**Background**

A household-goods brand wants an entry-level round robot vacuum cleaner for small flats with hard floors. It should sweep, suck up dust and wipe with a damp cloth in one pass. Its buyers clean by hand today and choose mainly on price, so this is a cheap product. The brand has it made under contract.

**Goals**

- Pass under furniture with 75 mm of room. At most 310 mm wide and 340 mm long, everything included.
- At most 1.25 kg without water.
- Ratings: 3.7 V, 7.7 W, 1.3 hours on a charge, 1.3 kPa of suction.
- Drive at 0.2 m/s or more at nominal battery voltage, in parallel lanes.
- Hold at least 250 ml of dust and 110 ml of water.
- Cross door strips 5 mm high.
- Stop at stairs. On touching furniture, know which side was hit.
- Leave no puddle when parked.
- Let the user empty, refill and clear hair without tools.

**Constraints**

- 100,000 a year.
- Used indoors on tile, laminate and wood, among dust, hair and splashes from its own cloth.
- Charges from the brand's 5 V, 1 A USB lead, which ends in a 3.5 x 1.35 mm barrel plug. There is no dock.
- Must pass EN 60335-2-2.
- The maker is a plastics moulder with a hand-assembly line. Its moulds may have straight slides, but no collapsing or unscrewing cores. Line workers do no fitting or adjusting.

---

Coordinates: x to the robot's left, y to the rear, z up from the floor. It drives toward -y.

**1. Loads and energy come first**

- Weight at the brief's limits: (1.25 + 0.11) kg x 9.81 = 13.3 N. In the worst case the two wheels carry it all, 6.7 N each.
- Energy: 7.7 W x 1.3 h = 10 Wh. One protected 18650 cell gives 3.7 V x 3.0 Ah = 11.1 Wh.
- Level driving: I allow 1.3 N of rolling drag and 0.7 N for the cloth. That is 2 N x 28 mm / 2 = 28 mN m a wheel.

**2. The water hangs outside, behind the wall**

Bin, drives, fan and battery fill the round body of 137 mm radius. A body that also enclosed a crescent tank would need 158 mm, so 316 mm of width, which is too much. The tank therefore plugs into the rear exhaust vents with two tongues and two snap prongs, and pulls off rearward. It is clear PC and holds about 124 ml. Its plug is airtight: air enters only through the two wicks while dry cloth draws on them.

The cost is balance. The water acts about 118 mm behind the axle: 1.2 N x 0.118 m = 0.14 N m, which unloads the nose.

**3. A floor slot, with no roller brush**

Untrimmed, the fan (1.2 A) and wheel motors (2 x 0.45 A) already take 2.1 A x 3.7 V = 7.8 W. Nothing is left for a roller motor. On hard floors a slot of 60 x 6.5 mm will do. A soft nozzle brings it down: the rear lip ends 0.3 mm above the floor, the front apron 3.2 mm.

**4. Two drives, three supports, no suspension**

Two wheels and a caster settle on an uneven floor without springs, as long as the weight lies ahead of the axle.

- Wheels are 56 mm. At a 5 mm strip they need a grip of tan 35° = 0.7. A 40 mm wheel would need 0.88.
- Climbing takes 6.7 N x 28 mm x sin 35° = 0.108 N m.
- A 130-size motor turns a worm, a 36/13-tooth compound gear and a 44-tooth axle gear: 36 x 44 / 13 = 122 to 1. Spur gears alone would take four stages of 3.3 to 1, or three of 5 to 1.
- At 41% efficiency the wheel gets 0.7 mN m x 122 x 0.41 = 35 mN m running, and 0.12 N m at a stall. The first need is covered. The second isn't shown: the cloth adds 0.35 N x 23 mm, which makes 0.116 N m, and the 41% is an estimate. The drive needs more reduction or a stronger motor before release.
- The axle runs in bronze bushes centred at x 58 and 93, with the wheel at 107.5. The outer bush takes 6.7 x 49.5 / 35 = 9.5 N. Bending there is 6.7 N x 14.5 mm = 97 N mm, or 8 MPa in 4.95 mm steel.
- Two of each case's three lugs stand on the wheel's side. Their line passes 15 mm inboard of the wheel, which keeps the twist on the case small.

**5. The side brushes borrow the wheel motors**

Two more motors would cost money and power. Instead the worm also turns an upright 20-tooth wheel, whose pinion drives two idlers and the brush gear: 9,540 rpm / 20 x 14 / 38 = 176 rpm. Three meshes make both brushes sweep inward when driving forward. In reverse they sweep outward, which I accept.

**6. The dust lifts out from above**

A rear drawer would mean taking off the tank first. So a lid opens 100° and the bin comes straight up. It stands on ribs of the chassis, over two foam rings that each press up with 562 mm² x 4 kPa = 2.2 N, and two catches hold it down. A flap over the inlet keeps dirt in, and a felt filter guards the fan.

The 56 mm impeller has a tip speed of 250 rev/s x π x 0.056 m = 44 m/s. The motor gives 0.002 N m x 1,571 rad/s = 3.1 W. That is untrimmed, at 1.2 A. To keep to 7.7 W the firmware leaves it 0.98 A, so about 3.1 W x 0.98 / 1.2 = 2.5 W. Speed goes with the cube root of power and falls by 7%, to 41 m/s at the tip.

**7. The bumper tells left from right**

It is a half ring with 3.5 mm of stroke, on two slotted guides and two springs of 0.9 N each. A hit from one side swings it by 1° while its middle moves 2.2 mm. The near pusher then stands 7.9 mm from its switch's holes, the far one 10.1 mm. The switch trips between 8 and 9.6 mm, so only the near one closes. For the latest switch the margin is 0.1 mm. Moulding tolerances can use that up, so they must be added up before release, and a switch with a narrower range, such as 8.5 to 9.6 mm, chosen if they do.

Three infrared sensors watch for stairs: one at the nose and one 43 mm ahead of each axle. None looks behind, so in reverse the firmware keeps to the track just driven. It stops after at most half the time which that track took, well short of its start, as it knows distance only by timing.

**8. The cloth trails and floats**

The mop plate hangs from the tank on two arms, pressed down by the same coils as the bumper's. Ramps on the arms meet a strip first, and the plate's front edge can rise 13 mm, so the wheels stay down.

In reverse the plate's upright rear edge, 3.5 mm above the floor, would run 1.5 mm deep into a 5 mm strip. Two ribs therefore reach back past the cloth, 40 mm to each side of the middle. Their undersides rise at 30° from 0.8 to 6 mm, so they meet the strip first and lift the plate.

**9. Leads and control**

- A gyroscope and timing give the lanes. Wheel encoders would cost more; without them, lane length drifts with battery voltage and slip.
- Rear leads run over the gear covers, round the bin's well, to one board under the front deck.
- Battery and fan have 22 AWG leads, the rest lighter ones. The charger's four-way plug fits no other socket.
- Wheel motors and switches share a two-way plug and are told apart by colour and side.

**Making**

- Shell, lid, bumper, chassis, bin and fan housings: moulded ABS, mostly 1.5 to 2.2 mm thick, drafted for a straight pull. On these, slides form only the vents and the bumper's oval.
- Gear cases: moulded acetal, with every seat open upward. The gear shafts run directly in the greased plastic.
- Gears: moulded, nylon against acetal at each mesh but that between the two idlers.
- Impeller and shroud: moulded nylon, welded together.
- Tank and tank cover: moulded PC, welded. Plug and wick holders: pressed silicone.
- Brush hubs: moulded PP, then drilled for the tufts.
- Wheels: moulded ABS hubs, with TPE tyres moulded round them. The floor nozzle is moulded TPE too.
- Springs: coiled from stainless wire.
- Axles, gear shafts, caster and mop pins: headed from steel wire, knurled, zinc plated.
- Seals, flap, filter and cloth: die-cut.
- Bought: motors, cell, switches, sensors, charging socket, bushes, idler pins, tufts, wicks, hook tape, washers and screws.

**Assembly**

1. Press worms, gears and wheels home against their steps; load, grease and close both gear cases. The 20-tooth wheels are pressed on inside them.
2. Fit caster, nozzle, sensors, main switch and socket to the chassis.
3. Screw in the drives, then the wheel guards.
4. Fit the fan over its housing, and stick on the port seals.
5. Clamp the cell; add bumper switches, bumper, springs and board; plug in the leads.
6. Fit lid and button to the shell, and screw the shell on from below.
7. Drop in the bin through the open lid, push on the brushes, plug on the tank with its mop.

For service, six screws from below free the shell.

**Check against the brief**

- Height 75 mm: met, 67.5 mm.
- Width 310 mm: met, 278 mm over the bumper's ridge.
- Length 340 mm: met, 311 mm to the mop's rear ramps.
- Mass 1.25 kg: met, 1,105 g.
- 3.7 V: met.
- 7.7 W: met by a limit in the firmware. With the electronics the untrimmed draw would be 2.3 A x 3.7 V = 8.5 W. The controller reads the whole current and trims the fan from 1.2 to 0.98 A: (1.1 + 0.98) A x 3.7 V = 7.7 W.
- 1.3 hours: to be tested. 3.0 Ah / 2.08 A = 1.44 h leaves a reserve of about a tenth.
- Suction 1.3 kPa: to be tested with the inlet nearly closed. Missed at the full flow of 2.3 l/s, where it would take 3.0 W of air power, more than the 2.5 W that the trimmed motor gives. A stronger motor would overrun the 7.7 W, so I ask the buyer: may 1.3 kPa be the rating with the inlet nearly closed?
- Speed 0.2 m/s: met, 0.23 m/s at nominal voltage.
- Parallel lanes: to be tested.
- Dust 250 ml: met, about 300 ml ahead of the filter.
- Water 110 ml: met, about 124 ml.
- 5 mm strips: to be tested, once the drive has torque in reserve. Grip is the next limit, at an estimated 6 mm on smooth floors. The mop's rear ramps are to be tried on a 5 mm strip too, in reverse.
- Stairs, side of impact, no puddle: to be tested.
- Emptying and refilling without tools: met. Bin and tank come off by hand.
- Clearing hair without tools: met for the side brushes, which pull off; to be tested at the caster and the wheels, which stay on the robot.
- Dust, hair and splashes: to be tested.
- 100,000 a year: to be tested against the time that hand assembly takes.
- Charging lead: met, with a 3.5 x 1.35 mm socket and 0.8 A drawn of the 1 A.
- EN 60335-2-2: to be tested. The cell is protected and fused.
- Moulds with straight slides at most: met. Such slides also free the cross holes, the brush gear's neck and, four round it, the worm's thread.
- No fitting or adjusting on the line: to be tested on the first build.
- Cheap: not costed. Parts, moulds and line time have yet to be priced.

Two other weak spots remain. With a full tank the robot leans back on its mop, and starts must stay below an estimated 0.5 m/s². So the firmware spreads each start over 0.7 s: on a full cell 0.26 m/s / 0.7 s = 0.37 m/s². A stop in reverse tips it the same way, and is spread likewise. The acetal gear cases creep under the weight, and the tail may sink by about 1 mm over its life. That stays open: it brings the nozzle's rear lip nearly down to the floor, so the cases' 1.6 mm lugs must be made thicker or ribbed.

design.py (build123d, millimetres) builds the pieces and their assembly, and ends with product, the parts list, where each made piece names the folder of its shop programs. Its other words: bodies: what moves as one, the first standing still; joins: how the copies of a body hold; joints: a tree, each at 0 in the pose drawn; after: joints that move first; holds_by: the pair that keeps a setting, or hand, or load; stops: copies that meet at the end of a range; couples: gears, screws, belts and cables; followers: pushed along until they touch; rolls: how it runs on the floor; springs: their two ends; cables: drawn only; order: each copy with the way it comes from, and how far; show: about six seconds of the product at work; comes_out: pulls right out; along: threaded on before the wire is fixed; slings: cloth or cord fast to two bodies; in_place: wound, tied or threaded where it sits; limbs: a latch, tab or flap that bends as part of its piece; yearly: how many are made in a year; spec: the ratings, loads, sizes and flows of such a product; turn: leaves its place by turning; drives: what moves each axis. Part 1 of 3:

FILE: design.py
"""Slim round robot vacuum with a hanging water tank. It drives toward -y; its left side is +x."""

import functools
import math

from build123d import *


# ---- Moulding ----
WALL = 2  # shell, lid and chassis
THIN = 1.6  # inner housings
RIB = 1.3
DRAFT = 1
RIB_DRAFT = 0.6  # ribs, posts and deep wells
PLAY = 0.25  # running fits in mouldings
TIGHT, KNURLED = 0.05, 0.02  # press fits in mouldings, and that of a thin knurled pin in ABS
SIDES = (1, -1)  # left, right
FAR = 200  # reach of cutters

# ---- Tapping screws and their bosses ----
SCREW, BOSS, PILOT, CLEAR = 2.6, 5.6, 2.05, 2.9
SMALL_SCREW, SMALL_BOSS, SMALL_PILOT, SMALL_CLEAR = 2.2, 4.6, 1.75, 2.5
PILOT_DEPTH = 8
EAR = 8  # width of a screw's lug
WASHER_D, WASHER_BORE, WASHER_T = 9, 3.2, 0.8  # ISO 7093 M3

# ---- Shell ----
BODY_R = 137
BELLY_Z = 10  # floor clearance
FLOOR_Z = BELLY_Z + WALL
SEAM_Z = 18.5  # the shell stands on the chassis
SHELL_END_Y = 1
RIM_R, RIM_Z, RIM_ROUND = 136.1, 68.3, 1.5
VALLEY_R, VALLEY_Z = 125.5, 63.6
DECK_R, DECK_Z = 120.3, 66.5
UNDER_DECK_Z = DECK_Z - WALL
SKIRT_R, SKIRT_Z = 123, 38  # wall behind the bumper, which has room to swing
TRAY_Z = 63.2  # floor of the lid's recess
SLOTS, SLOT_PITCH, SLOT_W = 19, 6.2, 2  # rear vents, and the same pattern on the bumper
SLOT_Z, SLOT_H, END_SLOT_H = 42, 24, 14.5
FINGER_W, FINGER_Y = 18.5, 127
SCOOP_Y, SCOOP_Z = 111.5, 58.5  # the finger notch dips under the lid's edge
SHELL_POSTS = [(s * x, y) for s in SIDES for x, y in ((102, -44), (96, 56), (55, 98))]
SHELL_POST_Z = 52

# ---- Button and indicator ----
BUTTON_Y, BUTTON_D, BUTTON_Z = -75.5, 10, 66.3
DISH_D, DISH_DEPTH = 19, 0.9
BUTTON_FLANGE, BUTTON_TRAVEL, BUTTON_LIFT = 13, 0.25, 0.6  # it stands on its switch, clear of the deck by the lift
LAMP_AT, LAMP_D = (13, -69), 4
LAMP_SEAT_Z = 62

# ---- Lid ----
LID_R, LID_FRONT, LID_CORNER, LID_GAP = 116.5, -74.5, 8, 0.7
NOTCH_W, NOTCH_Y, NOTCH_SLANT, NOTCH_ROUND = 68, -59.5, 3.5, 10
WEAVE_PITCH, WEAVE_W, WEAVE_DEPTHS = 6, 1.2, (0.3, 0.15)  # moulded texture
HINGE_Y, HINGE_Z, LID_OPEN = -91, 62, 100
ARM_X, ARM_T, ARM_W, ARM_END_W = (61.5, 65, 68.5), 2, 7, 6  # swan necks, three a side, narrower at the pivot
STUB_D, STUB_X = 4.6, 53.5
KEEPER_X, KEEPER_W, KEEPER_Z, KEEPER_T, KEEPER_HEEL = 54.5, 9, 59.5, 3, 10.2
KEEPER_SCREW_Y = HINGE_Y - (STUB_D + BOSS) / 2 - 0.2
LATCH_W, LATCH_T, LATCH_Z, LATCH_BARB, LATCH_ANGLE = 5, 1.5, 52.5, 0.75, 9  # a snap tongue on each side of the finger notch

# ---- Bumper ----
BUMPER_TRAVEL = 3.5  # its centre stands this far ahead of the body's
BUMPER_SWING, SWING_AT = 1, 2.2  # a hit from one side turns it by so many degrees, while its middle goes in so far
BUMPER_R, BUMPER_RIM_R, BUMPER_WALL = 136.6, 135.6, 2.2
FLANGE_R, FLANGE_Z = 125.3, 64
RIDGE_R, RIDGE_Z, RIDGE_TOP, RIDGE_END = 139, 17.3, 22, 7
OVAL_W, OVAL_H, OVAL_DEPTH, GROOVE_DEPTH = 125, 29, 0.5, 0.7
TAB_X, TAB_W, TAB_Z = 35, 16, SEAM_Z + 0.2  # slotted tabs
GUIDE_Y, GUIDE_Z, GUIDE_SPARE = -110, TAB_Z + WALL + 0.3, 1.5  # posts in the slots, which are longer than the stroke
SPRING_X, SPRING_Z, SPRING_FRONT, SPRING_BACK = 20, 25, -125, -108
SPRING_D, SPRING_WIRE, SPRING_FREE, SPRING_COILS = 6, 0.4, 24, 10  # 0.13 N/mm, for bumper and mop
SPRING_L = SPRING_BACK - SPRING_FRONT
PEG_L, PEG_H = 4, 4.6
PUSHER_X, PUSHER_REACH = 64, 7.7  # at full stroke the pusher is this near the holes of its switch, which trips at 8 to 9.6
STOP_Y = -116.5  # the chassis's shoulders, on which the stroke ends
TOE_Y, TOE_LUG_X = -25.5, 126  # the springs press its toes against lugs on the chassis

# ---- Chassis ----
CHASSIS_R, CHASSIS_ROUND = 136.8, 3
CHASSIS_FRONT_R = 131
SKID_X, SKID_Y, SKID_Z = 24, (-128, -104, -88, -74), 3  # ramps that lift the nose onto a sill lower than the belly
TAIL_Y, TAIL_SLOPE = 112, 7  # the belly rises behind, so that the tail clears the floor meanwhile
LOCATOR_ANGLES = (6, 45, 90, 135, 174)  # ribs that centre the shell
SOCKET_ANGLE, SOCKET_NOTCH = 148, 7
SOCKET_W, SOCKET_L = 9, 11
ROCKER_AT, ROCKER_Z = (72, 64), 14.2
ROCKER_CUT, ROCKER_PANEL = (13.5, 8.5), 1.2  # the switch's standard cut-out
SWITCH_X, SWITCH_Y, SWITCH_Z, SWITCH_PITCH, SWITCH_T = 58, -103, 22, 9.5, 6.4  # bumper switches
SENSORS = [(108, -31, 0), (-108, -31, 180), (0, -124, 0)]  # x, y and heading of the drop sensors
SENSOR_L, SENSOR_W, SENSOR_EAR, SENSOR_FLANGE = 13, 7, 10, 1.5

# ---- Caster ----
CASTER_Y, CASTER_TRAIL, CASTER_WELL_R, CASTER_SEAT_Z = -96, 5, 16.5, 20
STEM_D, STEM_Z = 6, 27.3
ROLLER_D, ROLLER_W, CHEEK_T = 16, 9.4, 3

# ---- Wheel drive, given for the left side ----
WHEEL_D, WHEEL_W, TYRE_T, TREADS = 56, 15, 3, 18
WHEEL_X, AXLE_Y, AXLE_Z = 107.5, 12, WHEEL_D / 2
AXLE_D, AXLE_END_D, AXLE_X = 4.95, 4.4, (56.3, 101, 110)  # inner end, the shoulder inside the wheel's hub, outer end
COLLAR_D, COLLAR_L, HUB_X = 6.6, 1, 97  # the axle gear's stop, and the inner end of the wheel's hub
BUSH_D, BUSH_BORE, BUSH_L, BUSH_X = 8, 5, 4, (56, 91)
PIN_D, GEAR_SHAFT_L, IDLER_PIN_L, CASTER_PIN_L = 2, 40, 10, 16
SHAFT_BODY_D, SHAFT_STEPS = 3, (8.9, 31)  # the gear shaft's thick middle, on whose ends the gears stop
MODULE, BACKLASH, PRESSURE_ANGLE = 0.6, 0.12, 20
WORM_D, WORM_L, WORM_X = 6.6, 16.4, 73.5  # pitch diameter, length, place
LEAD = math.pi * MODULE
WORM_WHEEL_TEETH, PINION_TEETH, AXLE_TEETH, SHIFT = 36, 13, 44, 0.3
WORM_WHEEL_W, PINION_X, AXLE_GEAR_X = 4, (84, 89.6), (81, 84.5, 89, 89.6)
STAGE, STAGE_ANGLE = MODULE * (PINION_TEETH + AXLE_TEETH) / 2, 9.8
COMPOUND_Y = AXLE_Y - STAGE * math.cos(math.radians(STAGE_ANGLE))
COMPOUND_Z = AXLE_Z + STAGE * math.sin(math.radians(STAGE_ANGLE))
WORM_Z = COMPOUND_Z + (MODULE * WORM_WHEEL_TEETH + WORM_D) / 2
MOTOR_Y, WORM_Y, MOTOR_SHAFT_L = 9, 7, 9  # the motor's face and the worm's near end
MOTOR_D, MOTOR_FLATS, MOTOR_L, MOTOR_CAP, MOTOR_BOSS, MOTOR_TAB_X = 20.1, 15.1, 25, 5, 6.1, 6.6  # 130 size
CRADLE_Y = (MOTOR_Y - 1.3, MOTOR_Y - 0.15)  # the case's wall and the cover's collar in front of the motor
CASE_X, CASE_Y, CASE_Z, CASE_NOSE_R = (54.4, 96.6), (-68.5, 42), 32, 18.8
DOME_Y, ROOF_Z = -19.4, WORM_Z + MOTOR_FLATS / 2
CASE_EARS = [((88, 46.5), (88, 40)), ((101, -62), (95, -62)), ((57, -74), (62, -67))]  # screw and root of each lug; the two on the wheel's side carry the robot
CASE_SCREWS = [(62, 45.5), (90, -34)]
GUARD_L, GUARD_W, GUARD_SCREW = 63, 20.6, (15, 22)

# ---- Side brushes and their gear train, given for the left side ----
BRUSH_AT, BRUSH_ANGLES = (81, -78.5), (0, 10)
TUFTS, TUFT_R, TUFT_TIP = 6, 43, (9.5, 4.4)
TUFT_D, TUFT_ROOT_R, TUFT_Z, TUFT_SLOPE, TUFT_GRIP = 2.8, 7.5, 9.4, 20, 6.2  # set so steeply that the floor bends the tips up by 5
HUB_D, HUB_FOOT_D, HUB_Z, HEX_AF, HEX_Z = 30, 17.6, (5, 11.7), 4.5, 6.5  # sunk in the belly; the cone below rides up a sill
NECK_D, NECK_Z, BAR_T = 3.4, 10.4, 1.2  # a bar in the hub snaps into a neck above the hexagon and holds about 10 N
TRAIN_MODULE, TAKE_OFF_TEETH, TRAIN_PINION_TEETH, TRAIN_TEETH = 0.8, 20, 14, 38
TRAIN_Z, TRAIN_W, JOURNAL_D = 14.8, 4, 6
IDLER_PIN_Z, IDLER_SEAT_Z, IDLER_TOP_Z, IDLER_ANGLE = 12.8, 16.6, 22.8, -65
UPRIGHT_AT = (WORM_X - (MODULE * TAKE_OFF_TEETH + WORM_D) / 2, COMPOUND_Y + 5)
FIRST_STEP, STEP = TRAIN_MODULE * (TRAIN_PINION_TEETH + TRAIN_TEETH) / 2, TRAIN_MODULE * TRAIN_TEETH
IDLER_1 = (UPRIGHT_AT[0] + FIRST_STEP * math.cos(math.radians(IDLER_ANGLE)), UPRIGHT_AT[1] + FIRST_STEP * math.sin(math.radians(IDLER_ANGLE)))
IDLER_WAY = math.atan2(BRUSH_AT[1] - IDLER_1[1], BRUSH_AT[0] - IDLER_1[0]) - math.acos(math.dist(BRUSH_AT, IDLER_1) / (2 * STEP))
IDLER_2 = (IDLER_1[0] + STEP * math.cos(IDLER_WAY), IDLER_1[1] + STEP * math.sin(IDLER_WAY))

# ---- Air path ----
PORT_L, PORT_W, PORT_ROUND, INLET_Y, OUTLET_Y = 60, 6.5, 3, -38, 44  # 2.3 l/s rise through it at 6 m/s
DUCT_Z, DUCT_W, SEAL_Z, SEAL_W, SEAL_T = 17, 38, 18.6, 4, 3
INLET_SCREWS = [(x, -26) for x in (-25, 0, 25)]
LIP_L, LIP_T, LIP_FOOT, LIP_Z, APRON_Z = 62, 1.2, 3, 0.3, 3.2
BIN_W, BIN_L, BIN_Y, BIN_ROUND, BIN_WALL, BIN_Z = 104, 108, 1, 6, 1.5, (20.6, 61.5)
WELL_GAP, WELL_Z = 0.6, 34
TONGUES_X, CLIP_W, CATCH_W, CLIP_Z = 10, 8, 10, 50.5  # at each end of the cover a clip holds the bin and a catch holds in the well
CLIP_GAP, CLIP_T, POCKET_W, POCKET_DEPTH = 1.1, 1.3, 38, 2.8  # from the bin's end wall
THUMB_L, KEY_X, KEY_L = 9, 16.5, 7  # at the rear only: the cover's thumb tab, and a rib that lets the bin in one way round
CHIMNEY_Z, FLAP_T, FLAP_PEG_D, STAKE_D, STAKE_H = 33, 0.3, 3.2, 4.6, 1
FLAP_PEGS, FLAP_ROOT_Y = [(x, -44.2) for x in (-22, 0, 22)], -41.6
FILTER_Y, FILTER_T, FILTER_TOP, FILTER_BORDER, FILTER_CELLS, FLEECE_T = 33, 3, 58.3, 4, (6, 3), 1
FAN_Y, IMPELLER_D, EYE_D, BLADES, BLADE_Z, BLADE_SWEEP = 96, 56, 24, 9, (20.6, 27.3), 50
EYE_GAP, FAN_SHAFT_L = 0.4, 10  # round and under the shroud's lip
SPIRAL_R, SPIRAL_STEP, TONGUE_ANGLE, SPIRAL_MOUTH_Y, SPIRAL_Z = 29.5, 3, 60, 27, 29.4
FAN_POSTS = [(45.8, -4), (-35, -21), (-28.6, 25.6)]  # about the fan's axis
FAN_MOTOR_D, FAN_MOTOR_L, FAN_MOTOR_Z, CUP_D, CUP_Z = 23.8, 26.9, 32, 27.6, 47  # 260 size

# ---- Battery and board ----
CELL_D, CELL_L, CELL_Y, CELL_Z = 18.6, 69, -66, 21.8  # protected 18650
CRADLE_X, CLAMP_X, CLAMP_Z, CLAMP_W, PAD_T = 27, 40.5, 33.1, 14, 3
BOARD_W, BOARD_Y, BOARD_Z, BOARD_T, BOARD_CORNER = 88, (-106, -60), 44, 1.6, 2
BOARD_POSTS = [(s * x, y) for s in SIDES for x, y in ((20, -81), (39, -95))]
TACT_H, PLUG_Z = 5, BOARD_Z + BOARD_T + 7
SOCKETS = {"battery": (39.5, -72.5, 90), "main switch": (17.5, -74.5, 0), "charger": (33, -87.5, 90), "fan": (-31, -65, 90),
           "left motor": (31.5, -64.3, 90), "right motor": (-39.5, -64.3, 90), "left bumper": (30, -101.5, 0), "right bumper": (-30, -101.5, 0),
           "left drop": (39.5, -85.5, 90), "right drop": (-39.5, -85.5, 90), "front drop": (20.5, -101.5, 0)}
PLUG_PITCH, POWER_PITCH = 2, 2.5  # JST PH, 2 A; JST XH, 3 A a contact, for the battery (two contacts a pole) and the fan
HEAVY_WIRE, LIGHT_WIRE, SENSOR_WIRE, BEND = 1.3, 1, 1.9, 3.3  # 22 AWG, 26 AWG, three-core; bend radius in diameters
LEAD_Z, UNDER_ARM_Z, RISER_X, LANE_Y = (56.5, 59), 36, 48.5, -62.5  # ways of the leads

# ---- Tank and mop ----
TANK_R, TANK_W, TANK_END_ANGLE, TANK_Z = 149.25, 17.5, 38.5, (31, 62.6)
TANK_WALL = 1.4
BULGE_Y, BULGE_R = 162.5, 65
FILLER_Y, PLUG_SIZE, FILLER_RIM, PLUG_TOP_Z = 151.5, (24, 9), 1.5, 66
FILLER_SIZE = (20, 6)
TONGUE_X, TONGUE_T, STANDOFF_X = 8 * SLOT_PITCH, 1.8, 76  # the tank plugs into the vents
PRONG_X, PRONG_T, PRONG_Z, PRONG_BARB, PRONG_RAMP = 7 * SLOT_PITCH, 1.2, (35, 42), 0.5, 35
WICK_AT, WICK_FOOT, WICK_D, SPIGOT_D, SPIGOT_BORE, SPIGOT_L = (50, 140.5), (5.5, 149), 4, 9, 6, 3
MOP_R, MOP_W, MOP_FRONT, MOP_RIM, CLOTH_T, TAPE_T = (139.5, 158), 156, 133, 5, 2, 1.5  # behind the body, where it is free to rise
PIVOT_X, PIVOT_Y, PIVOT_Z, EYE_R, MOP_PIN_L = 94.4, 111, 20, 3, 6  # the mop trails from two forks under the tank
MOP_ARM_T, MOP_SKID_Z, HORN_Z, MOP_DROP, MOP_RISE = 3, 0.8, 29, 5, 30  # the last two in degrees: its front edge rises 13
MOP_ARM = [(PIVOT_X, PIVOT_Y + 5), (MOP_W / 2 + 1, MOP_FRONT - 1.5)]  # the arm's slanting part
MOP_SPRING_AT = tuple(a + 0.45 * (b - a) for a, b in zip(*MOP_ARM))  # near the pivot: 0.9 N on the cloth, 1.7 N when it is right up
MOP_Z = CLOTH_T + TAPE_T
HEEL_X, HEEL_Y, HEEL_Z = 40, (147, 155, 159.5, 168.5), (6, 7.5)  # ramps behind the cloth, for a sill met in reverse
TAPE_SIZE, TAPE_R, TAPE_ANGLE = (45, 12), 148, 13


# ======== Features that many pieces share ========

def lean(height, draft=DRAFT):
    return height * math.tan(math.radians(draft))


def polygon(*corners):
    """A face through corners (u, v), or (u, v, radius) where one is rounded."""
    with BuildSketch() as outline:
        with BuildLine():
            Polyline(*[c[:2] for c in corners], close=True)
        make_face()
        for corner in corners:
            if len(corner) > 2:
                fillet(outline.vertices().sort_by_distance((*corner[:2], 0))[0], corner[2])
    return outline.face()


def oblong(x, y, width, length, radius=0):
    with BuildSketch() as outline:
        with Locations((x, y)):
            RectangleRounded(width, length, radius) if radius else Rectangle(width, length)
    return outline.face()


def stadium(start, end, width):
    with BuildSketch() as outline:
        SlotCenterPoint(((start[0] + end[0]) / 2, (start[1] + end[1]) / 2), end, width)
    return outline.face()


def upright(outline, z0, z1):
    return Solid.extrude(Pos(0, 0, z0) * outline.face(), (0, 0, z1 - z0))


def tapered(outline, z0, z1, draft=DRAFT):
    """The outline, true to size at z0, drawn to z1 with its sides leaning in; out, if the draft is negative."""
    solid = upright(outline, z0, z1)
    sides = [face for face in solid.faces() if face.bounding_box().size.Z > 0.01]
    return solid.draft(sides, Plane((0, 0, z0), z_dir=(0, 0, z1 - z0)), draft)


def block(x0, x1, y0, y1, z0, z1, draft=0):
    outline = oblong((x0 + x1) / 2, (y0 + y1) / 2, abs(x1 - x0), abs(y1 - y0))
    return tapered(outline, z0, z1, draft) if draft else upright(outline, z0, z1)


def rod(x, y, z0, z1, d, draft=0):
    """A round post or hole, d across at z0."""
    base, height = Plane((x, y, z0), x_dir=(1, 0, 0), z_dir=(0, 0, z1 - z0)), abs(z1 - z0)
    return Solid.make_cone(d / 2, d / 2 - lean(height, draft), height, base) if draft else Solid.make_cylinder(d / 2, height, base)


def cross_rod(x0, x1, y, z, d):
    return Solid.make_cylinder(d / 2, abs(x1 - x0), Plane((x0, y, z), z_dir=(x1 - x0, 0, 0)))


def bore(x, y, z0, z1, d, draft=0, lead=0.3):
    """A hole from z0 to z1, with a lead-in chamfer at z0."""
    way = math.copysign(lead, z1 - z0)
    return turned((0, z0), (d / 2 + lead, z0), (d / 2, z0 + way), (d / 2 - lean(abs(z1 - z0), draft), z1), (0, z1), at=(x, y))


def pilot(x, y, z0, z1, d=PILOT):
    """The cored hole for a tapping screw."""
    return bore(x, y, z0, z1, d, RIB_DRAFT)


def turned(*profile, at=(0, 0)):
    return Pos(*at) * Solid.revolve(Plane.XZ * polygon(*profile), 360, Axis.Z)


def across(profile, x0, x1):
    """A profile in y and z, drawn along x."""
    return Solid.extrude(Plane.YZ.offset(x0) * profile, (x1 - x0, 0, 0))


def fin(profile, x, thickness, root_z, tip_z):
    """A rib with a profile in y and z, thickest at its root."""
    return across(profile, x - thickness, x + thickness) & block(x - thickness / 2, x + thickness / 2, -FAR, FAR, root_z, tip_z, RIB_DRAFT)


def ahead_of(y, draft=0):
    """All that lies in front of a wall which stands at y on the seam and leans back by the draft."""
    return across(polygon((-FAR, 0), (y - lean(SEAM_Z, draft), 0), (y + lean(80 - SEAM_Z, draft), 80), (-FAR, 80)), -FAR, FAR)


def sided(side, point):
    return (side * point[0], *point[1:])


def both_sides(*solids):
    return [*solids, *[solid.mirror(Plane.YZ) for solid in solids]]


def slot_row(y0, y1):
    """The row of upright slots, with a short one at each end."""
    with BuildSketch(Plane.XZ.offset(-y0)) as row:
        with Locations((0, SLOT_Z)):
            with GridLocations(SLOT_PITCH, 0, SLOTS - 2, 1):
                RectangleRounded(SLOT_W, SLOT_H, 0.5)
            with GridLocations(SLOT_PITCH * (SLOTS - 1), 0, 2, 1):
                RectangleRounded(SLOT_W, END_SLOT_H, 0.5)
    return [Solid.extrude(face, (0, y1 - y0, 0)) for face in row.sketch.faces()]


def port(y, grow=0.0):
    return oblong(0, y, PORT_L + 2 * grow, PORT_W + 2 * grow, PORT_ROUND + grow)


def at_rear(solid):
    """A feature given about the bin's rear wall, at y = 0."""
    return Pos(0, BIN_Y + BIN_L / 2) * solid


def both_ends(*solids):
    """Features given about the bin's rear wall, and the same turned to its front wall."""
    return [Pos(0, BIN_Y) * Rot(0, 0, angle) * Pos(0, BIN_L / 2) * solid for angle in (0, 180) for solid in solids]


def both_latches(solid):
    return [Rot(0, 0, -s * LATCH_ANGLE) * solid for s in SIDES]


def under_tail(lift):
    """The wedge below the rising rear part of the belly, lifted by so much."""
    slope = math.tan(math.radians(TAIL_SLOPE))
    low = BELLY_Z + lift - 10 * slope
    return across(polygon((TAIL_Y - 10, low), (FAR, low), (FAR, BELLY_Z + lift + (FAR - TAIL_Y) * slope)), -FAR, FAR)


def bin_outline(grow=0.0):
    return oblong(0, BIN_Y, BIN_W + 2 * grow, BIN_L + 2 * grow, BIN_ROUND + grow)


# ======== Shell, lid, button ========

@functools.cache
def lid_outline(grow=0.0):
    with BuildSketch() as outline:
        Circle(LID_R)
        edge = [(FAR, -FAR), (FAR, LID_FRONT), (NOTCH_W / 2, LID_FRONT, 2), (NOTCH_W / 2 - NOTCH_SLANT, NOTCH_Y, NOTCH_ROUND)]
        add(polygon(*edge, *[(-c[0], *c[1:]) for c in edge[::-1]]), mode=Mode.SUBTRACT)
        fillet([v for v in outline.vertices() if abs(v.Y - LID_FRONT) < 0.01 and abs(v.X) > NOTCH_W], LID_CORNER)
        if grow:
            offset(amount=grow)
    return outline.face()


def behind_bumper(radius, y, bottom):
    """The room that the bumper takes from the front half of the shell."""
    step = [(0, 0), (FAR, 0), (FAR, 80), (radius - lean(80 - SKIRT_Z), 80), (radius + lean(SKIRT_Z - bottom), bottom), (0, bottom)]
    return turned(*(step if bottom else step[1:-1])) & ahead_of(y, RIB_DRAFT)


def bin_well(grow=0.0):
    """With a pocket at each end for the tongues of the bin's cover, and a deep one at the rear for the bin's key."""
    pocket = block(-POCKET_W / 2 - grow, POCKET_W / 2 + grow, -5, POCKET_DEPTH + grow, TRAY_Z, WELL_Z, RIB_DRAFT)
    keyway = block(-grow, POCKET_W / 2 + grow, -5, THUMB_L + WELL_GAP + grow, TRAY_Z, WELL_Z, RIB_DRAFT)
    return tapered(bin_outline(WELL_GAP + grow), TRAY_Z, WELL_Z, RIB_DRAFT).fuse(*both_ends(pocket), at_rear(keyway))


def finger_notch():
    """Its floor falls toward the lid and runs on under the edge, so that a fingertip can hook it."""
    side = polygon((SCOOP_Y - 0.5, RIM_Z), (SCOOP_Y, SCOOP_Z, 1.5), (LID_R + 1.5, SCOOP_Z, 3), (FINGER_Y - 1.5, TRAY_Z), (FINGER_Y, TRAY_Z), (FINGER_Y, RIM_Z))
    return across(side, -FINGER_W, FINGER_W) & block(-FINGER_W / 2, FINGER_W / 2, 0, FINGER_Y, RIM_Z, SCOOP_Z, 3)


@functools.cache
def shell_skin():
    with BuildPart() as skin:
        with BuildSketch(Plane.XZ):
            add(polygon((0, SEAM_Z), (BODY_R, SEAM_Z), (RIM_R, RIM_Z, RIM_ROUND), (VALLEY_R, VALLEY_Z), (DECK_R, DECK_Z, 2), (0, DECK_Z)))
        revolve(axis=Axis.Z)
        add(behind_bumper(SKIRT_R, SHELL_END_Y, 0), mode=Mode.SUBTRACT)
    return skin.part


@functools.cache
def shell_room():
    with BuildPart() as room:
        with BuildSketch(Plane.XZ):
            add(polygon((0, 1), (BODY_R - WALL + lean(SEAM_Z), 1), (RIM_R - WALL, RIM_Z - 2.9), (VALLEY_R - 0.2, VALLEY_Z - 2.2), (DECK_R - 0.5, UNDER_DECK_Z), (0, UNDER_DECK_Z)))
        revolve(axis=Axis.Z)
        add(behind_bumper(SKIRT_R - WALL, SHELL_END_Y + WALL, 0), mode=Mode.SUBTRACT)
    return room.part


def shell_recesses():
    """What is sunk into the top: the lid's recess, the finger notch, the button's dish and the bin's well."""
    dish = turned((0, DECK_Z - DISH_DEPTH), (DISH_D / 2 - 0.5, DECK_Z - DISH_DEPTH, 0.8), (DISH_D / 2, DECK_Z), (0, DECK_Z), at=(0, BUTTON_Y))
    return [tapered(lid_outline(LID_GAP), DECK_Z, TRAY_Z), finger_notch(), dish, bin_well()]


def hinge_slots():
    """Ways for the swan necks and their stubs, through the tray and under the deck."""
    return both_sides(block(ARM_X[0] - 2, ARM_X[-1] + 2, LID_FRONT - 4, LID_FRONT + 27, TRAY_Z - 3, UNDER_DECK_Z)
                      + block(STUB_X - 1, ARM_X[0], LID_FRONT - 4, LID_FRONT + 7, TRAY_Z - 3, UNDER_DECK_Z))


def make_shell():
    under_tray, catch_y = TRAY_Z - WALL, LID_R + LID_GAP
    with BuildPart() as shell:
        add(shell_skin())
        add(shell_room(), mode=Mode.SUBTRACT)
        add(behind_bumper(SKIRT_R, SHELL_END_Y, SKIRT_Z), mode=Mode.SUBTRACT)
        # tray under the lid, the bin's well and the floor of the finger notch
        add(tapered(lid_outline(LID_GAP + WALL), UNDER_DECK_Z + 0.5, under_tray))
        scoop = polygon((SCOOP_Y - WALL - 0.2, TRAY_Z), (SCOOP_Y - WALL, SCOOP_Z - WALL, 3), (LID_R + 2.5, SCOOP_Z - WALL, 5), (FINGER_Y + 1, under_tray + 0.4), (FINGER_Y + 1, TRAY_Z))
        add([bin_well(BIN_WALL), fin(scoop, 0, FINGER_W + 2 * WALL - 0.6, TRAY_Z, SCOOP_Z - WALL)])
        # screw bosses, hinge blocks, guides for button and light pipe, and the latches' catches
        add([rod(x, y, SHELL_POST_Z, under_tray, BOSS - 0.4, -RIB_DRAFT) for x, y in SHELL_POSTS]
            + both_sides(tapered(oblong(KEEPER_X, KEEPER_SCREW_Y, BOSS, BOSS, 1), KEEPER_Z, UNDER_DECK_Z, -RIB_DRAFT))
            + [rod(0, BUTTON_Y, UNDER_DECK_Z, under_tray - 2, BUTTON_FLANGE + 3.4, DRAFT), rod(*LAMP_AT, UNDER_DECK_Z, LAMP_SEAT_Z, LAMP_D + 2.6, DRAFT),
               *both_latches(block(-LATCH_W / 2 - 1, LATCH_W / 2 + 1, catch_y, catch_y + THIN, under_tray, LATCH_Z, RIB_DRAFT))])
        for recess in shell_recesses():
            add(recess, mode=Mode.SUBTRACT)
        add([*hinge_slots(), *both_latches(block(-LATCH_W / 2 - 1, LATCH_W / 2 + 1, catch_y - 4.5, catch_y, under_tray, TRAY_Z))], mode=Mode.SUBTRACT)
        # notches in which the bin's catches hold
        add(both_ends(block(-TONGUES_X - CATCH_W / 2 - 1, -TONGUES_X + CATCH_W / 2 + 1, 1, POCKET_DEPTH + 3, CLIP_Z, WELL_Z, -RIB_DRAFT)), mode=Mode.SUBTRACT)
        add([rod(0, BUTTON_Y, UNDER_DECK_Z, SHELL_POST_Z, BUTTON_FLANGE + 2 * PLAY, -DRAFT), bore(0, BUTTON_Y, UNDER_DECK_Z, DECK_Z, BUTTON_D + 2 * PLAY),
             bore(*LAMP_AT, LAMP_SEAT_Z, DECK_Z, LAMP_D + 0.1)], mode=Mode.SUBTRACT)
        add([pilot(x, y, SHELL_POST_Z, under_tray) for x, y in SHELL_POSTS]
            + both_sides(pilot(KEEPER_X, KEEPER_SCREW_Y, KEEPER_Z, UNDER_DECK_Z + 0.7)), mode=Mode.SUBTRACT)
        # exhaust vents, and the notch over the charging socket
        add([vent - shell_room() for vent in slot_row(LID_R, FAR)], mode=Mode.SUBTRACT)
        add(Rot(0, 0, SOCKET_ANGLE) * block(BODY_R - 4, BODY_R + 1, -SOCKET_NOTCH / 2, SOCKET_NOTCH / 2, SEAM_Z, SEAM_Z + SOCKET_NOTCH / 2, DRAFT), mode=Mode.SUBTRACT)
    return shell.part


def swan_neck(x):
    """A hinge arm: it curls under the deck's edge, and its straight back meets the deck when the lid is open."""
    inner, back, front = LID_FRONT - HINGE_Y, -0.4, HINGE_Y - ARM_END_W - 0.7
    with BuildSketch() as profile:
        with Locations((HINGE_Y, HINGE_Z)):
            Circle(inner + ARM_W)
            Circle(inner, mode=Mode.SUBTRACT)
        add(oblong(HINGE_Y + back + inner, HINGE_Z - inner, 2 * inner, 2 * inner), mode=Mode.INTERSECT)
        add(polygon((LID_FRONT, HINGE_Z), (LID_FRONT + ARM_W, HINGE_Z), (LID_FRONT + ARM_W + 2, UNDER_DECK_Z + 0.5), (LID_FRONT + 0.3, UNDER_DECK_Z + 0.5), (LID_FRONT, UNDER_DECK_Z)))
        add(polygon((HINGE_Y + back, HINGE_Z - inner - ARM_W), (HINGE_Y + back, HINGE_Z - inner), (HINGE_Y + back - 0.2, HINGE_Z + 1), (front, HINGE_Z + 1), (front + ARM_END_W - ARM_W, HINGE_Z - inner - ARM_W, 4)))
    return fin(profile.face(), x, ARM_T, UNDER_DECK_Z + 0.5, HINGE_Z - inner - ARM_W)


def hinge_stub():
    """The pivot, on a bar that ties the swan necks' backs together."""
    side, end, front = ARM_X[0] - ARM_T / 2 - 0.3, KEEPER_X + KEEPER_W / 2 + PLAY, HINGE_Y - ARM_END_W - 0.5
    bar = lambda y: polygon((front, HINGE_Z - STUB_D / 2, 1), (y, HINGE_Z - STUB_D / 2), (y, HINGE_Z + 1), (front, HINGE_Z + 1))
    return across(bar(HINGE_Y - 0.7), side, ARM_X[-1]) + across(bar(HINGE_Y), end, side) + cross_rod(STUB_X, side, HINGE_Y, HINGE_Z, STUB_D)


def latch_profile():
    tip, face = LID_R + LID_GAP + LATCH_BARB, LID_R + 0.3
    return polygon((LID_R - LATCH_T - 0.2, UNDER_DECK_Z + 1), (face - LATCH_T, LATCH_Z - 4), (face - 0.3, LATCH_Z - 4), (tip, LATCH_Z - 1.2), (tip, LATCH_Z - 0.8), (face, LATCH_Z + 0.55), (LID_R, UNDER_DECK_Z + 1))


def make_lid():
    with BuildPart() as lid:
        add(tapered(lid_outline(), UNDER_DECK_Z, DECK_Z, 3))
        # ribs that stiffen it and on which it lies
        with BuildSketch(Plane.XY.offset(UNDER_DECK_Z)):
            add(lid_outline(-6))
            add(lid_outline(-6 - RIB), mode=Mode.SUBTRACT)
            with BuildSketch(mode=Mode.PRIVATE) as bars:
                with GridLocations(BIN_W - 14, 0, 2, 1):
                    Rectangle(RIB, FAR + 50)
                with Locations((0, BIN_Y)), GridLocations(0, BIN_L - 26, 1, 2):
                    Rectangle(FAR + 50, RIB)
                add(lid_outline(-6.5), mode=Mode.INTERSECT)
            add(bars.sketch)
        extrude(amount=TRAY_Z - UNDER_DECK_Z)
        # swan necks with their stubs, and the snap tongues
        add([*both_sides(hinge_stub().fuse(*[swan_neck(x) for x in ARM_X])), *both_latches(fin(latch_profile(), 0, LATCH_W, UNDER_DECK_Z + 1, LATCH_Z - 4))])
        # woven texture: fine V-grooves across and along
        count = int(LID_R / WEAVE_PITCH)
        for angle, depth in zip((0, 90), WEAVE_DEPTHS):
            groove = across(polygon((-WEAVE_W, DECK_Z + depth), (0, DECK_Z - depth), (WEAVE_W, DECK_Z + depth)), -FAR, FAR)
            add([Rot(0, 0, angle) * Pos(0, (k + 0.5) * WEAVE_PITCH) * groove for k in range(-count, count)], mode=Mode.SUBTRACT, clean=False)
    return lid.part


def make_hinge_keeper():
    """A saddle that closes the lid's bearing from below; its heel bears on the deck when the open lid is pushed."""
    heel, back, half = -KEEPER_HEEL, STUB_D / 2 + 0.2, KEEPER_W / 2
    lip = KEEPER_SCREW_Y - HINGE_Y - BOSS / 2 - 0.15
    with BuildPart() as keeper:
        add(block(-half, half, heel - THIN, back + WALL, KEEPER_Z - KEEPER_T, KEEPER_Z))
        add([block(-half, half, back, back + WALL, KEEPER_Z, UNDER_DECK_Z - 0.1, RIB_DRAFT), block(-half, half, heel - THIN, heel, KEEPER_Z, UNDER_DECK_Z, RIB_DRAFT)])
        add(block(-half, half, heel - 0.5, lip, KEEPER_Z, KEEPER_Z + 1))  # lip that keeps it square
        add(rod(0, KEEPER_SCREW_Y - HINGE_Y, KEEPER_Z - KEEPER_T, KEEPER_Z, CLEAR), mode=Mode.SUBTRACT)
    return keeper.part


def make_button():
    foot, shoulder = BOARD_Z + BOARD_T + TACT_H, UNDER_DECK_Z - BUTTON_LIFT
    flange = shoulder - 1.4
    with BuildPart() as button:
        with BuildSketch(Plane.XZ):
            add(polygon((0, foot), (1.3, foot), (1.5, UNDER_DECK_Z + 0.3), (BUTTON_D / 2 - 1.4, UNDER_DECK_Z + 0.3), (BUTTON_D / 2 - 1.3, flange), (BUTTON_FLANGE / 2, flange),
                        (BUTTON_FLANGE / 2, shoulder), (BUTTON_D / 2, shoulder), (BUTTON_D / 2, BUTTON_Z, 0.5), (0, BUTTON_Z)))
        revolve(axis=Axis.Z)
    return button.part


def make_light_pipe():
    foot = BOARD_Z + BOARD_T + 2  # just over the lamp
    with BuildPart() as pipe:
        with BuildSketch(Plane.XZ):
            add(polygon((0, foot), (LAMP_D / 2 - 0.5, foot), (LAMP_D / 2 - 0.2, LAMP_SEAT_Z - 1.2), (LAMP_D / 2 + 1, LAMP_SEAT_Z - 1.2), (LAMP_D / 2 + 1, LAMP_SEAT_Z),
                        (LAMP_D / 2, LAMP_SEAT_Z), (LAMP_D / 2, DECK_Z + 0.3, 0.4), (0, DECK_Z + 0.3)))
        revolve(axis=Axis.Z)
    return pipe.part


# ======== Bumper, built about the centre of its arc ========

def bumper_cone(inset):
    return rod(0, 0, BELLY_Z, RIM_Z, 2 * (BUMPER_R - inset), DRAFT)


def bumper_opening():
    """The cone inside the top flange."""
    return rod(0, 0, 80, TAB_Z, 2 * (FLANGE_R + lean(80 - FLANGE_Z)), DRAFT)


def ridge_run(inset):
    """The side view of the ridge, which ends in a curve short of the bumper's ends."""
    end = -RIDGE_END - inset
    return across(polygon((-FAR, 0), (end + 3, 0), (end - 3, RIDGE_TOP + 0.5, 6), (-FAR, RIDGE_TOP + 0.5)), -FAR, FAR)


@functools.cache
def bumper_skin():
    with BuildPart() as skin:
        with BuildSketch(Plane.XZ):
            add(polygon((0, BELLY_Z), (BUMPER_R, BELLY_Z), (BUMPER_RIM_R, RIM_Z, RIM_ROUND), (FLANGE_R - 1, FLANGE_Z - 0.4), (0, FLANGE_Z - 0.4)))
        revolve(axis=Axis.Z)
        add(turned((BUMPER_R - 1, BELLY_Z), (RIDGE_R, BELLY_Z), (RIDGE_R - lean(RIDGE_Z - BELLY_Z), RIDGE_Z, 1), (BUMPER_R - 1, RIDGE_TOP + 1)) & ridge_run(0))
        add(ahead_of(0, -RIB_DRAFT), mode=Mode.INTERSECT)
    return skin.part


def bumper_peg():
    front = SPRING_FRONT + BUMPER_TRAVEL
    return [(front, SPRING_Z - PEG_H / 2), (front + PEG_L - 1, SPRING_Z - PEG_H / 2), (front + PEG_L, SPRING_Z - 1), (front + PEG_L - 0.1, SPRING_Z + 1), (front + PEG_L - 1.1, SPRING_Z + PEG_H / 2), (front - 0.1, SPRING_Z + PEG_H / 2)]


def make_bumper():
    inner, shift = BUMPER_R - BUMPER_WALL, BUMPER_TRAVEL
    room = turned((0, BELLY_Z), (inner, BELLY_Z), (inner - lean(RIM_Z - 3 - BELLY_Z), RIM_Z - 3), (FLANGE_R - 1, FLANGE_Z - 2.5), (0, FLANGE_Z - 2.5))
    with BuildPart() as bumper:
        add(bumper_skin())
        add(room, mode=Mode.SUBTRACT)
        add(turned((inner - 1, BELLY_Z), (RIDGE_R - BUMPER_WALL, BELLY_Z), (RIDGE_R - BUMPER_WALL - 0.2, RIDGE_Z - 0.6), (inner - 1, RIDGE_TOP)) & ridge_run(WALL), mode=Mode.SUBTRACT)
        # upright ribs under the flange
        ribs = [block(x - 1, x + 1, -FAR, -100, RIM_Z, TAB_Z, RIB_DRAFT) for x in (SPRING_X, TAB_X - TAB_W / 2, TAB_X + TAB_W / 2)]
        ribs.append(block(100, FAR, TOE_Y + shift - 1, TOE_Y + shift + 1, RIM_Z, TAB_Z, RIB_DRAFT))
        within = turned((0, TAB_Z), (inner + 0.5, TAB_Z), (inner - 0.3, RIM_Z - 2), (FLANGE_R - 1, FLANGE_Z - 1.5), (0, FLANGE_Z - 1.5))
        add(both_sides(*[rib & within for rib in ribs]))
        add(bumper_opening(), mode=Mode.SUBTRACT)
        # a rib that presses the switch's lever, and below it meets the chassis's shoulder
        face, foot = SWITCH_Y - PUSHER_REACH, BELLY_Z + 0.5
        slant = lambda z: lean(z - SWITCH_Z - SWITCH_T / 2, RIB_DRAFT)
        pusher = polygon((-FAR, foot), (STOP_Y - 0.05, foot), (STOP_Y, SWITCH_Z - 1), (face + slant(SWITCH_Z), SWITCH_Z), (face + slant(RIM_Z), RIM_Z), (-FAR, RIM_Z))
        hollow = turned((0, foot), (RIDGE_R - 1.5, foot), (RIDGE_R - 1.7, RIDGE_Z), (inner + 0.5, RIDGE_TOP), (inner - 0.3, RIM_Z - 2), (FLANGE_R - 1, FLANGE_Z - 1.5), (0, FLANGE_Z - 1.5))
        add(both_sides(fin(pusher, PUSHER_X, 2.4, RIM_Z, foot) & hollow))
        # slotted tab with its gussets, spring seat, and the toe that runs under the shell's skirt
        guide, front = GUIDE_Y + shift, SPRING_FRONT + shift
        tab = block(TAB_X - TAB_W / 2 - 0.6, TAB_X + TAB_W / 2 + 0.6, -BUMPER_R, guide + 7, TAB_Z, TAB_Z + WALL)
        tab -= upright(stadium((TAB_X, guide + 0.5), (TAB_X, guide - shift - GUIDE_SPARE), BOSS + 0.8), TAB_Z, TAB_Z + WALL)
        gusset = polygon((-BUMPER_R, TAB_Z), (guide + 7, TAB_Z), (guide + 6.9, TAB_Z + 4), (guide - 10, TAB_Z + 13), (-BUMPER_R, TAB_Z + 13))
        seat = polygon((-BUMPER_R, TAB_Z), (front, TAB_Z), *bumper_peg(), (front - 0.2, SPRING_Z + 5), (-BUMPER_R, SPRING_Z + 5))
        tab = tab.fuse(*[fin(gusset, TAB_X + s * TAB_W / 2, 1.2, TAB_Z + WALL, TAB_Z + 13) for s in SIDES])
        inward = [tab, fin(seat, SPRING_X, 1.4, TAB_Z, SPRING_Z + 5), block(SKIRT_R - 6, FAR, TOE_Y + shift - 0.7, TOE_Y + shift + 0.7, TAB_Z, SKIRT_Z - 0.3, RIB_DRAFT)]
        add(both_sides(*[feature & bumper_opening() for feature in inward]))
        # sunk oval with its blind slots
        with BuildSketch(Plane.XZ.offset(100), mode=Mode.PRIVATE) as oval:
            with Locations((0, SLOT_Z - 0.5)):
                SlotOverall(OVAL_W, OVAL_H)
        add(Solid.extrude(oval.sketch.face(), (0, -100, 0)) - bumper_cone(OVAL_DEPTH), mode=Mode.SUBTRACT)
        add([slot - bumper_cone(OVAL_DEPTH + GROOVE_DEPTH) for slot in slot_row(-100, -FAR)], mode=Mode.SUBTRACT)
    return bumper.part


def make_spring():
    with BuildPart() as spring:
        with BuildSketch():
            Circle(SPRING_D / 2)
            Circle(SPRING_D / 2 - SPRING_WIRE, mode=Mode.SUBTRACT)
        extrude(amount=SPRING_L)
    return spring.part

# ======== Tank and mop ========

@functools.cache
def tank_outline(grow=0.0):
    with BuildSketch() as outline:
        with Locations((0, BULGE_Y - BULGE_R)):
            Circle(BULGE_R + grow)
        Circle(TANK_R, mode=Mode.SUBTRACT)
        with BuildLine(mode=Mode.PRIVATE) as middle:
            CenterArc((0, 0), TANK_R, TANK_END_ANGLE, 180 - 2 * TANK_END_ANGLE)
        SlotArc(middle.edge(), TANK_W + 2 * grow)
        fillet([v for v in outline.vertices() if abs(v.X) < BULGE_R and math.hypot(v.X, v.Y) > TANK_R], 15 - grow)
    return outline.face()


def tank_room():
    return tapered(tank_outline(-TANK_WALL), TANK_Z[1], TANK_Z[0] + TANK_WALL)


def shell_back(x, z, inset=0.0):
    """y of the shell's rear wall."""
    return math.sqrt((BODY_R - inset - (BODY_R - RIM_R) * (z - SEAM_Z) / (RIM_Z - SEAM_Z)) ** 2 - x ** 2)


def tongue_profile():
    """A blade on the tank that fills a vent from sill to head; above the vent its shoulder seats on the shell."""
    root = math.sqrt((TANK_R - TANK_W / 2 + 1.1) ** 2 - TONGUE_X ** 2)
    sill, head = SLOT_Z - SLOT_H / 2 + 0.05, SLOT_Z + SLOT_H / 2 - PLAY
    wall = shell_back(TONGUE_X - 1, head) + 0.05
    return polygon((root, sill + 2), (wall + 0.7, sill), (wall - 4, sill), (wall - 5.75, sill + 1), (wall - 6, head - 1), (wall - 4, head), (wall, head), (wall + 0.2, TANK_Z[1]), (root, TANK_Z[1]))


def prong_root():
    """x and y of the place where a prong leaves the rib that carries it."""
    x = PRONG_X + SLOT_W / 2 - 0.05 - PRONG_T / 2
    return x, math.sqrt((TANK_R - TANK_W / 2) ** 2 - (x + PRONG_T) ** 2) - 0.4


def snap_prong():
    """Its barb catches low behind the shell's wall, where the mop's drag pulls; both ramps let go at about 25 N."""
    (low, high), (x, root), top = PRONG_Z, prong_root(), TANK_Z[1]
    inner, back, heel = x - PRONG_T / 2, x + PRONG_T / 2, root + 2
    tip, catch = back + PRONG_BARB + 0.05, shell_back(PRONG_X + SLOT_W / 2, high, WALL) - 0.05
    crest = catch - (tip - back) / math.tan(math.radians(PRONG_RAMP))
    plan = polygon((inner, heel), (back, heel), (back, catch), (tip, crest), (tip, crest - 0.4), (back - 0.1, crest - 2.6), (inner + 0.35, crest - 2.6), (inner, crest - 0.4))
    rib = polygon((root, high), (heel, high), (heel, top), (root + lean(top - high, RIB_DRAFT), top))
    return tapered(plan, high, low, RIB_DRAFT) + fin(rib, x, PRONG_T + 2 * lean(top - high, RIB_DRAFT), top, high)


def mop_fork():
    """Two lugs for the mop's arm, and a web between them that the arm's horn meets when the robot is lifted."""
    bottom, gap = TANK_Z[0], MOP_ARM_T / 2 + 0.1
    lug = polygon((PIVOT_Y - EYE_R, bottom), (PIVOT_Y - EYE_R + 0.15, PIVOT_Z - EYE_R, EYE_R - 0.3), (PIVOT_Y + EYE_R - 0.15, PIVOT_Z - EYE_R, EYE_R - 0.3), (PIVOT_Y + EYE_R, bottom))
    stop = PIVOT_Y + 1 + (HORN_Z - PIVOT_Z) * math.sin(math.radians(MOP_DROP))
    web = block(PIVOT_X - gap - 0.5, PIVOT_X + gap + 0.5, stop, PIVOT_Y + EYE_R, bottom, HORN_Z - 1.5, RIB_DRAFT)
    return web.fuse(*[fin(lug, PIVOT_X + s * (gap + THIN / 2), THIN, bottom, PIVOT_Z - EYE_R) for s in SIDES])


def pivot_hole(d):
    return cross_rod(PIVOT_X - MOP_PIN_L, PIVOT_X + MOP_PIN_L, PIVOT_Y, PIVOT_Z, d)


def make_tank():
    bottom, top = TANK_Z
    wall = shell_back(STANDOFF_X - 0.6, bottom) + 0.1 - lean(top - bottom, RIB_DRAFT)
    with BuildPart() as tank:
        add(tapered(tank_outline(), top, bottom))
        # tongues that carry it, prongs that keep it, and ribs that seat its foot and hold the exhaust gap open
        add(both_sides(fin(tongue_profile(), TONGUE_X, TONGUE_T, top, SLOT_Z - SLOT_H / 2), snap_prong(), block(STANDOFF_X - 0.8, STANDOFF_X + 0.8, wall, wall + 5.8, top, bottom, RIB_DRAFT)))
        # spigots for the wicks, forks for the mop and pegs for its springs
        peg = rod(*MOP_SPRING_AT, bottom, bottom - 3, PEG_H, 3) - rod(*MOP_SPRING_AT, bottom, bottom - 3, PEG_H - 2.6, -DRAFT)
        add(both_sides(rod(*WICK_AT, bottom, bottom - SPIGOT_L, SPIGOT_D, DRAFT), mop_fork(), peg))
        add(tank_room(), mode=Mode.SUBTRACT)
        add(both_sides(bore(*WICK_AT, bottom - SPIGOT_L, bottom + TANK_WALL, SPIGOT_BORE, DRAFT), pivot_hole(PIN_D + PLAY)), mode=Mode.SUBTRACT)
    return tank.part


def make_tank_cover():
    seam = TANK_Z[1]
    with BuildPart() as cover:
        with BuildSketch(Plane.XY.offset(seam)):
            add(tank_outline())
        extrude(amount=THIN)
        chamfer(cover.faces().sort_by(Axis.Z)[-1].edges(), 0.4)
        with BuildSketch(Plane.XY.offset(seam)):  # tongue that locates it for welding
            add(tank_outline(-TANK_WALL - 0.15))
            add(tank_outline(-TANK_WALL - 1.3), mode=Mode.SUBTRACT)
        extrude(amount=-1.5)
        with BuildSketch(Plane.XY.offset(seam + THIN)):  # raised rim round the plug
            with Locations((0, FILLER_Y)):
                Ellipse(PLUG_SIZE[0] + FILLER_RIM, PLUG_SIZE[1] + FILLER_RIM)
                Ellipse(PLUG_SIZE[0] + 0.5, PLUG_SIZE[1] + 0.5, mode=Mode.SUBTRACT)
        extrude(amount=1)
        with BuildSketch(Plane.XY.offset(seam)):  # filler
            with Locations((0, FILLER_Y)):
                Ellipse(*FILLER_SIZE)
        extrude(amount=THIN, mode=Mode.SUBTRACT)
    return cover.part


def make_filler_plug():
    """It shuts airtight. Air gets in only through the wicks, and only while dry cloth draws on them, so a parked robot stops dripping."""
    seat = TANK_Z[1] + THIN
    with BuildPart() as plug:
        with BuildSketch(Plane.XY.offset(seat)):
            Ellipse(*PLUG_SIZE)
        extrude(amount=PLUG_TOP_Z - seat)
        fillet(plug.faces().sort_by(Axis.Z)[-1].edges(), 0.6)
        with BuildSketch(Plane.XY.offset(seat)):  # hollow skirt, squeezed in the filler
            Ellipse(FILLER_SIZE[0] + 0.25, FILLER_SIZE[1] + 0.25)
            Ellipse(FILLER_SIZE[0] - 1.5, FILLER_SIZE[1] - 1.5, mode=Mode.SUBTRACT)
        extrude(amount=-4.5)
    return plug.part


def make_wick_holder():
    """Seals the wick in the tank's spigot."""
    top = SPIGOT_L + TANK_WALL
    with BuildPart() as holder:
        with BuildSketch(Plane.XZ):
            add(polygon((WICK_D / 2 - 0.1, -1.2), (SPIGOT_D / 2 - 0.5, -1.2), (SPIGOT_D / 2 - 0.5, 0), (SPIGOT_BORE / 2 + 0.1, 0), (SPIGOT_BORE / 2 + 0.05, top - 0.4),
                        (SPIGOT_BORE / 2 - 0.3, top), (WICK_D / 2 - 0.1, top)))
        revolve(axis=Axis.Z)
    return holder.part


@functools.cache
def mop_outline(grow=0.0):
    with BuildSketch() as outline:
        Circle(MOP_R[1] + grow)
        Circle(MOP_R[0] - grow, mode=Mode.SUBTRACT)
        add(oblong(0, MOP_FRONT - grow + FAR / 2, MOP_W - 2 * grow, FAR), mode=Mode.INTERSECT)
        if grow:
            fillet(outline.vertices(), 2)
    return outline.face()


def mop_ramp():
    """The underside of the mop's arm in y and z, from its eye to its skid: a sill meets it first and lifts the cloth."""
    return [(PIVOT_Y - EYE_R, PIVOT_Z - 1.2), (PIVOT_Y + 6, BELLY_Z - 0.5), (MOP_FRONT - 2, MOP_SKID_Z)]


def mop_arm():
    """With a horn over its eye and a seat and peg for its spring."""
    (knee, foot), (x, y), seat, end = MOP_ARM, MOP_SPRING_AT, TANK_Z[0] - SPRING_L, MOP_FRONT + 4.5
    with BuildSketch() as plan:
        with BuildLine():
            Polyline((PIVOT_X, PIVOT_Y - 2 * EYE_R), knee, foot, (foot[0], end + 2))
            offset(amount=MOP_ARM_T / 2)
        make_face()
    side = polygon(*mop_ramp(), (end - 1.5, MOP_SKID_Z), (end, MOP_Z), (end - 0.1, MOP_Z + WALL), (MOP_FRONT + THIN, MOP_Z + WALL + MOP_RIM), (y + 4, seat), (y - 4, seat), (knee[1], PIVOT_Z),
                   (PIVOT_Y + 1.5, PIVOT_Z + EYE_R), (PIVOT_Y + 1, HORN_Z), (PIVOT_Y - 1, HORN_Z), (PIVOT_Y - EYE_R + 0.1, PIVOT_Z + 1.5))
    way = (Vector(foot) - Vector(knee)).normalized() * 1.1
    peg = tapered(stadium((x - way.X, y - way.Y), (x + way.X, y + way.Y), MOP_ARM_T - 0.5), seat, seat + 3, 3)
    return (across(side, 0, FAR) & (upright(plan.face(), 0, MOP_Z) + tapered(plan.face(), MOP_Z, HORN_Z, RIB_DRAFT))) + peg


def mop_heel():
    """A rib that reaches back past the cloth: in reverse a sill meets its ramp first and lifts the plate."""
    (root, foot, rise, end), (tip, top) = HEEL_Y, HEEL_Z
    side = polygon((root, MOP_Z + 0.5), (foot - 0.1, MOP_Z + 0.5), (foot, MOP_SKID_Z), (rise, MOP_SKID_Z), (end, tip), (end - 0.1, top), (root + 0.1, top))
    return fin(side, HEEL_X, WALL, MOP_Z, MOP_SKID_Z) + fin(side, HEEL_X, WALL, MOP_Z, top)


def make_mop_plate():
    """Carries the cloth under the tank, on two trailing arms."""
    top = MOP_Z + WALL
    with BuildPart() as plate:
        add(tapered(mop_outline(), MOP_Z, top + MOP_RIM))
        with BuildSketch(mode=Mode.PRIVATE) as behind_rim:
            add(oblong(0, MOP_FRONT + THIN + FAR / 2, FAR, FAR))
            Circle(MOP_R[0] + THIN, mode=Mode.SUBTRACT)
        add(tapered(behind_rim.face(), top, top + MOP_RIM, -DRAFT), mode=Mode.SUBTRACT)
        add(both_sides(mop_arm(), mop_heel()))
        add(both_sides(bore(*WICK_FOOT, top, MOP_Z, WICK_D - 0.2), pivot_hole(PIN_D - KNURLED)), mode=Mode.SUBTRACT)
    return plate.part


def make_mop_cloth():
    with BuildPart() as cloth:
        with BuildSketch():
            add(mop_outline(1))
        extrude(amount=CLOTH_T)
    return cloth.part


# ======== Chassis ========

def guard_posts():
    return [(s * (WHEEL_X + GUARD_SCREW[0]), AXLE_Y + t * GUARD_SCREW[1]) for s in SIDES for t in SIDES]


def switch_posts():
    return [(s * SWITCH_X + t * SWITCH_PITCH / 2, SWITCH_Y) for s in SIDES for t in SIDES]


def sensor_screws():
    return [(x + SENSOR_EAR * math.cos(math.radians(heading)), y) for x, y, heading in SENSORS]


def fan_posts():
    return [(x, FAN_Y + y) for x, y in FAN_POSTS]


def chassis_posts():
    """x, y and top of every post that takes a 2.6 screw from above."""
    return [*[(s * x, y, CASE_Z - THIN) for s in SIDES for (x, y), _ in CASE_EARS], *[(x, y, SPIRAL_Z) for x, y in fan_posts()], *[(x, y, BOARD_Z) for x, y in BOARD_POSTS],
            *[(s * CLAMP_X, CELL_Y, CLAMP_Z) for s in SIDES], *[(s * TAB_X, GUIDE_Y, GUIDE_Z) for s in SIDES], *[(x, y, SEAM_Z) for x, y in guard_posts() + sensor_screws()]]


@functools.cache
def duct_outline(grow=0.0):
    """The flat duct from the bin's outlet to the fan's eye."""
    half, eye = PORT_L / 2 + grow, DUCT_W / 2 + grow
    side = [(half, OUTLET_Y - PORT_W / 2 - grow, PORT_ROUND + grow), (half, OUTLET_Y + PORT_W / 2 + 2 + grow / 2), (eye, FAN_Y - 22 + grow / 2), (eye, FAN_Y + eye, eye - 0.5)]
    return polygon(*side, *[(-c[0], *c[1:]) for c in side[::-1]])


@functools.cache
def chassis_front(inset=0.0):
    """The front half stands back from the bumper, but for the gear cases' noses and the two shoulders that stop it."""
    with BuildSketch() as outline:
        Circle(CHASSIS_FRONT_R - inset)
        with Locations(*[sided(s, BRUSH_AT) for s in SIDES]):
            Circle(CASE_NOSE_R + 0.2 + WALL - inset)
        Rectangle(2 * (PUSHER_X + 2.5 - inset), -2 * (STOP_Y + inset))
        add(oblong(0, FAR / 2 + 20, 2 * FAR, FAR), mode=Mode.SUBTRACT)
    return outline.face()


@functools.cache
def chassis_room():
    inner = CHASSIS_R - WALL
    return (turned((0, FLOOR_Z), (inner - lean(SEAM_Z - FLOOR_Z), FLOOR_Z, CHASSIS_ROUND - WALL), (inner, SEAM_Z), (0, SEAM_Z))
            - (block(-FAR, FAR, -FAR, SHELL_END_Y + WALL, SEAM_Z, FLOOR_Z, -DRAFT) - tapered(chassis_front(WALL), SEAM_Z, FLOOR_Z))) - under_tail(WALL)


def socket_notch():
    return Rot(0, 0, SOCKET_ANGLE) * block(CHASSIS_R - 4, CHASSIS_R + 1, -SOCKET_NOTCH / 2, SOCKET_NOTCH / 2, SEAM_Z, SEAM_Z - SOCKET_NOTCH / 2, DRAFT)


def chassis_hollows():
    """All that is cored out from below: wheel slots, wells and pockets, and the insides of the posts."""
    x, y = ROCKER_AT
    wells = [turned((0, BELLY_Z), (CASTER_WELL_R + 0.2, BELLY_Z), (CASTER_WELL_R, CASTER_SEAT_Z, 0.8), (0, CASTER_SEAT_Z), at=(0, CASTER_Y)), block(x - 10, x + 10, y - 7.5, y + 7.5, ROCKER_Z, BELLY_Z, -DRAFT)]
    wells += [tapered(oblong(s * WHEEL_X, AXLE_Y, GUARD_W - 2 * THIN, GUARD_L - 2 * THIN), SEAM_Z, BELLY_Z, -DRAFT) for s in SIDES]
    wells += [tapered(oblong(x, y, SENSOR_L + 2 * PLAY, SENSOR_W + 2 * PLAY), SEAM_Z, BELLY_Z, -DRAFT) for x, y, _ in SENSORS]
    wells += [rod(x, y, SHELL_POST_Z - WALL, BELLY_Z, BOSS, -RIB_DRAFT) for x, y in SHELL_POSTS]
    wells += [rod(x, y, top - PILOT_DEPTH - 3, BELLY_Z, BOSS - 2.6, -RIB_DRAFT) for x, y, top in chassis_posts() if top > SEAM_Z + 5]
    return wells


def peg_windows():
    """Openings in the floor under the spring pegs."""
    return both_sides(block(SPRING_X - 1.5, SPRING_X + 1.5, SPRING_BACK - PEG_L - 0.5, SPRING_BACK, BELLY_Z, SPRING_Z - PEG_H / 2))
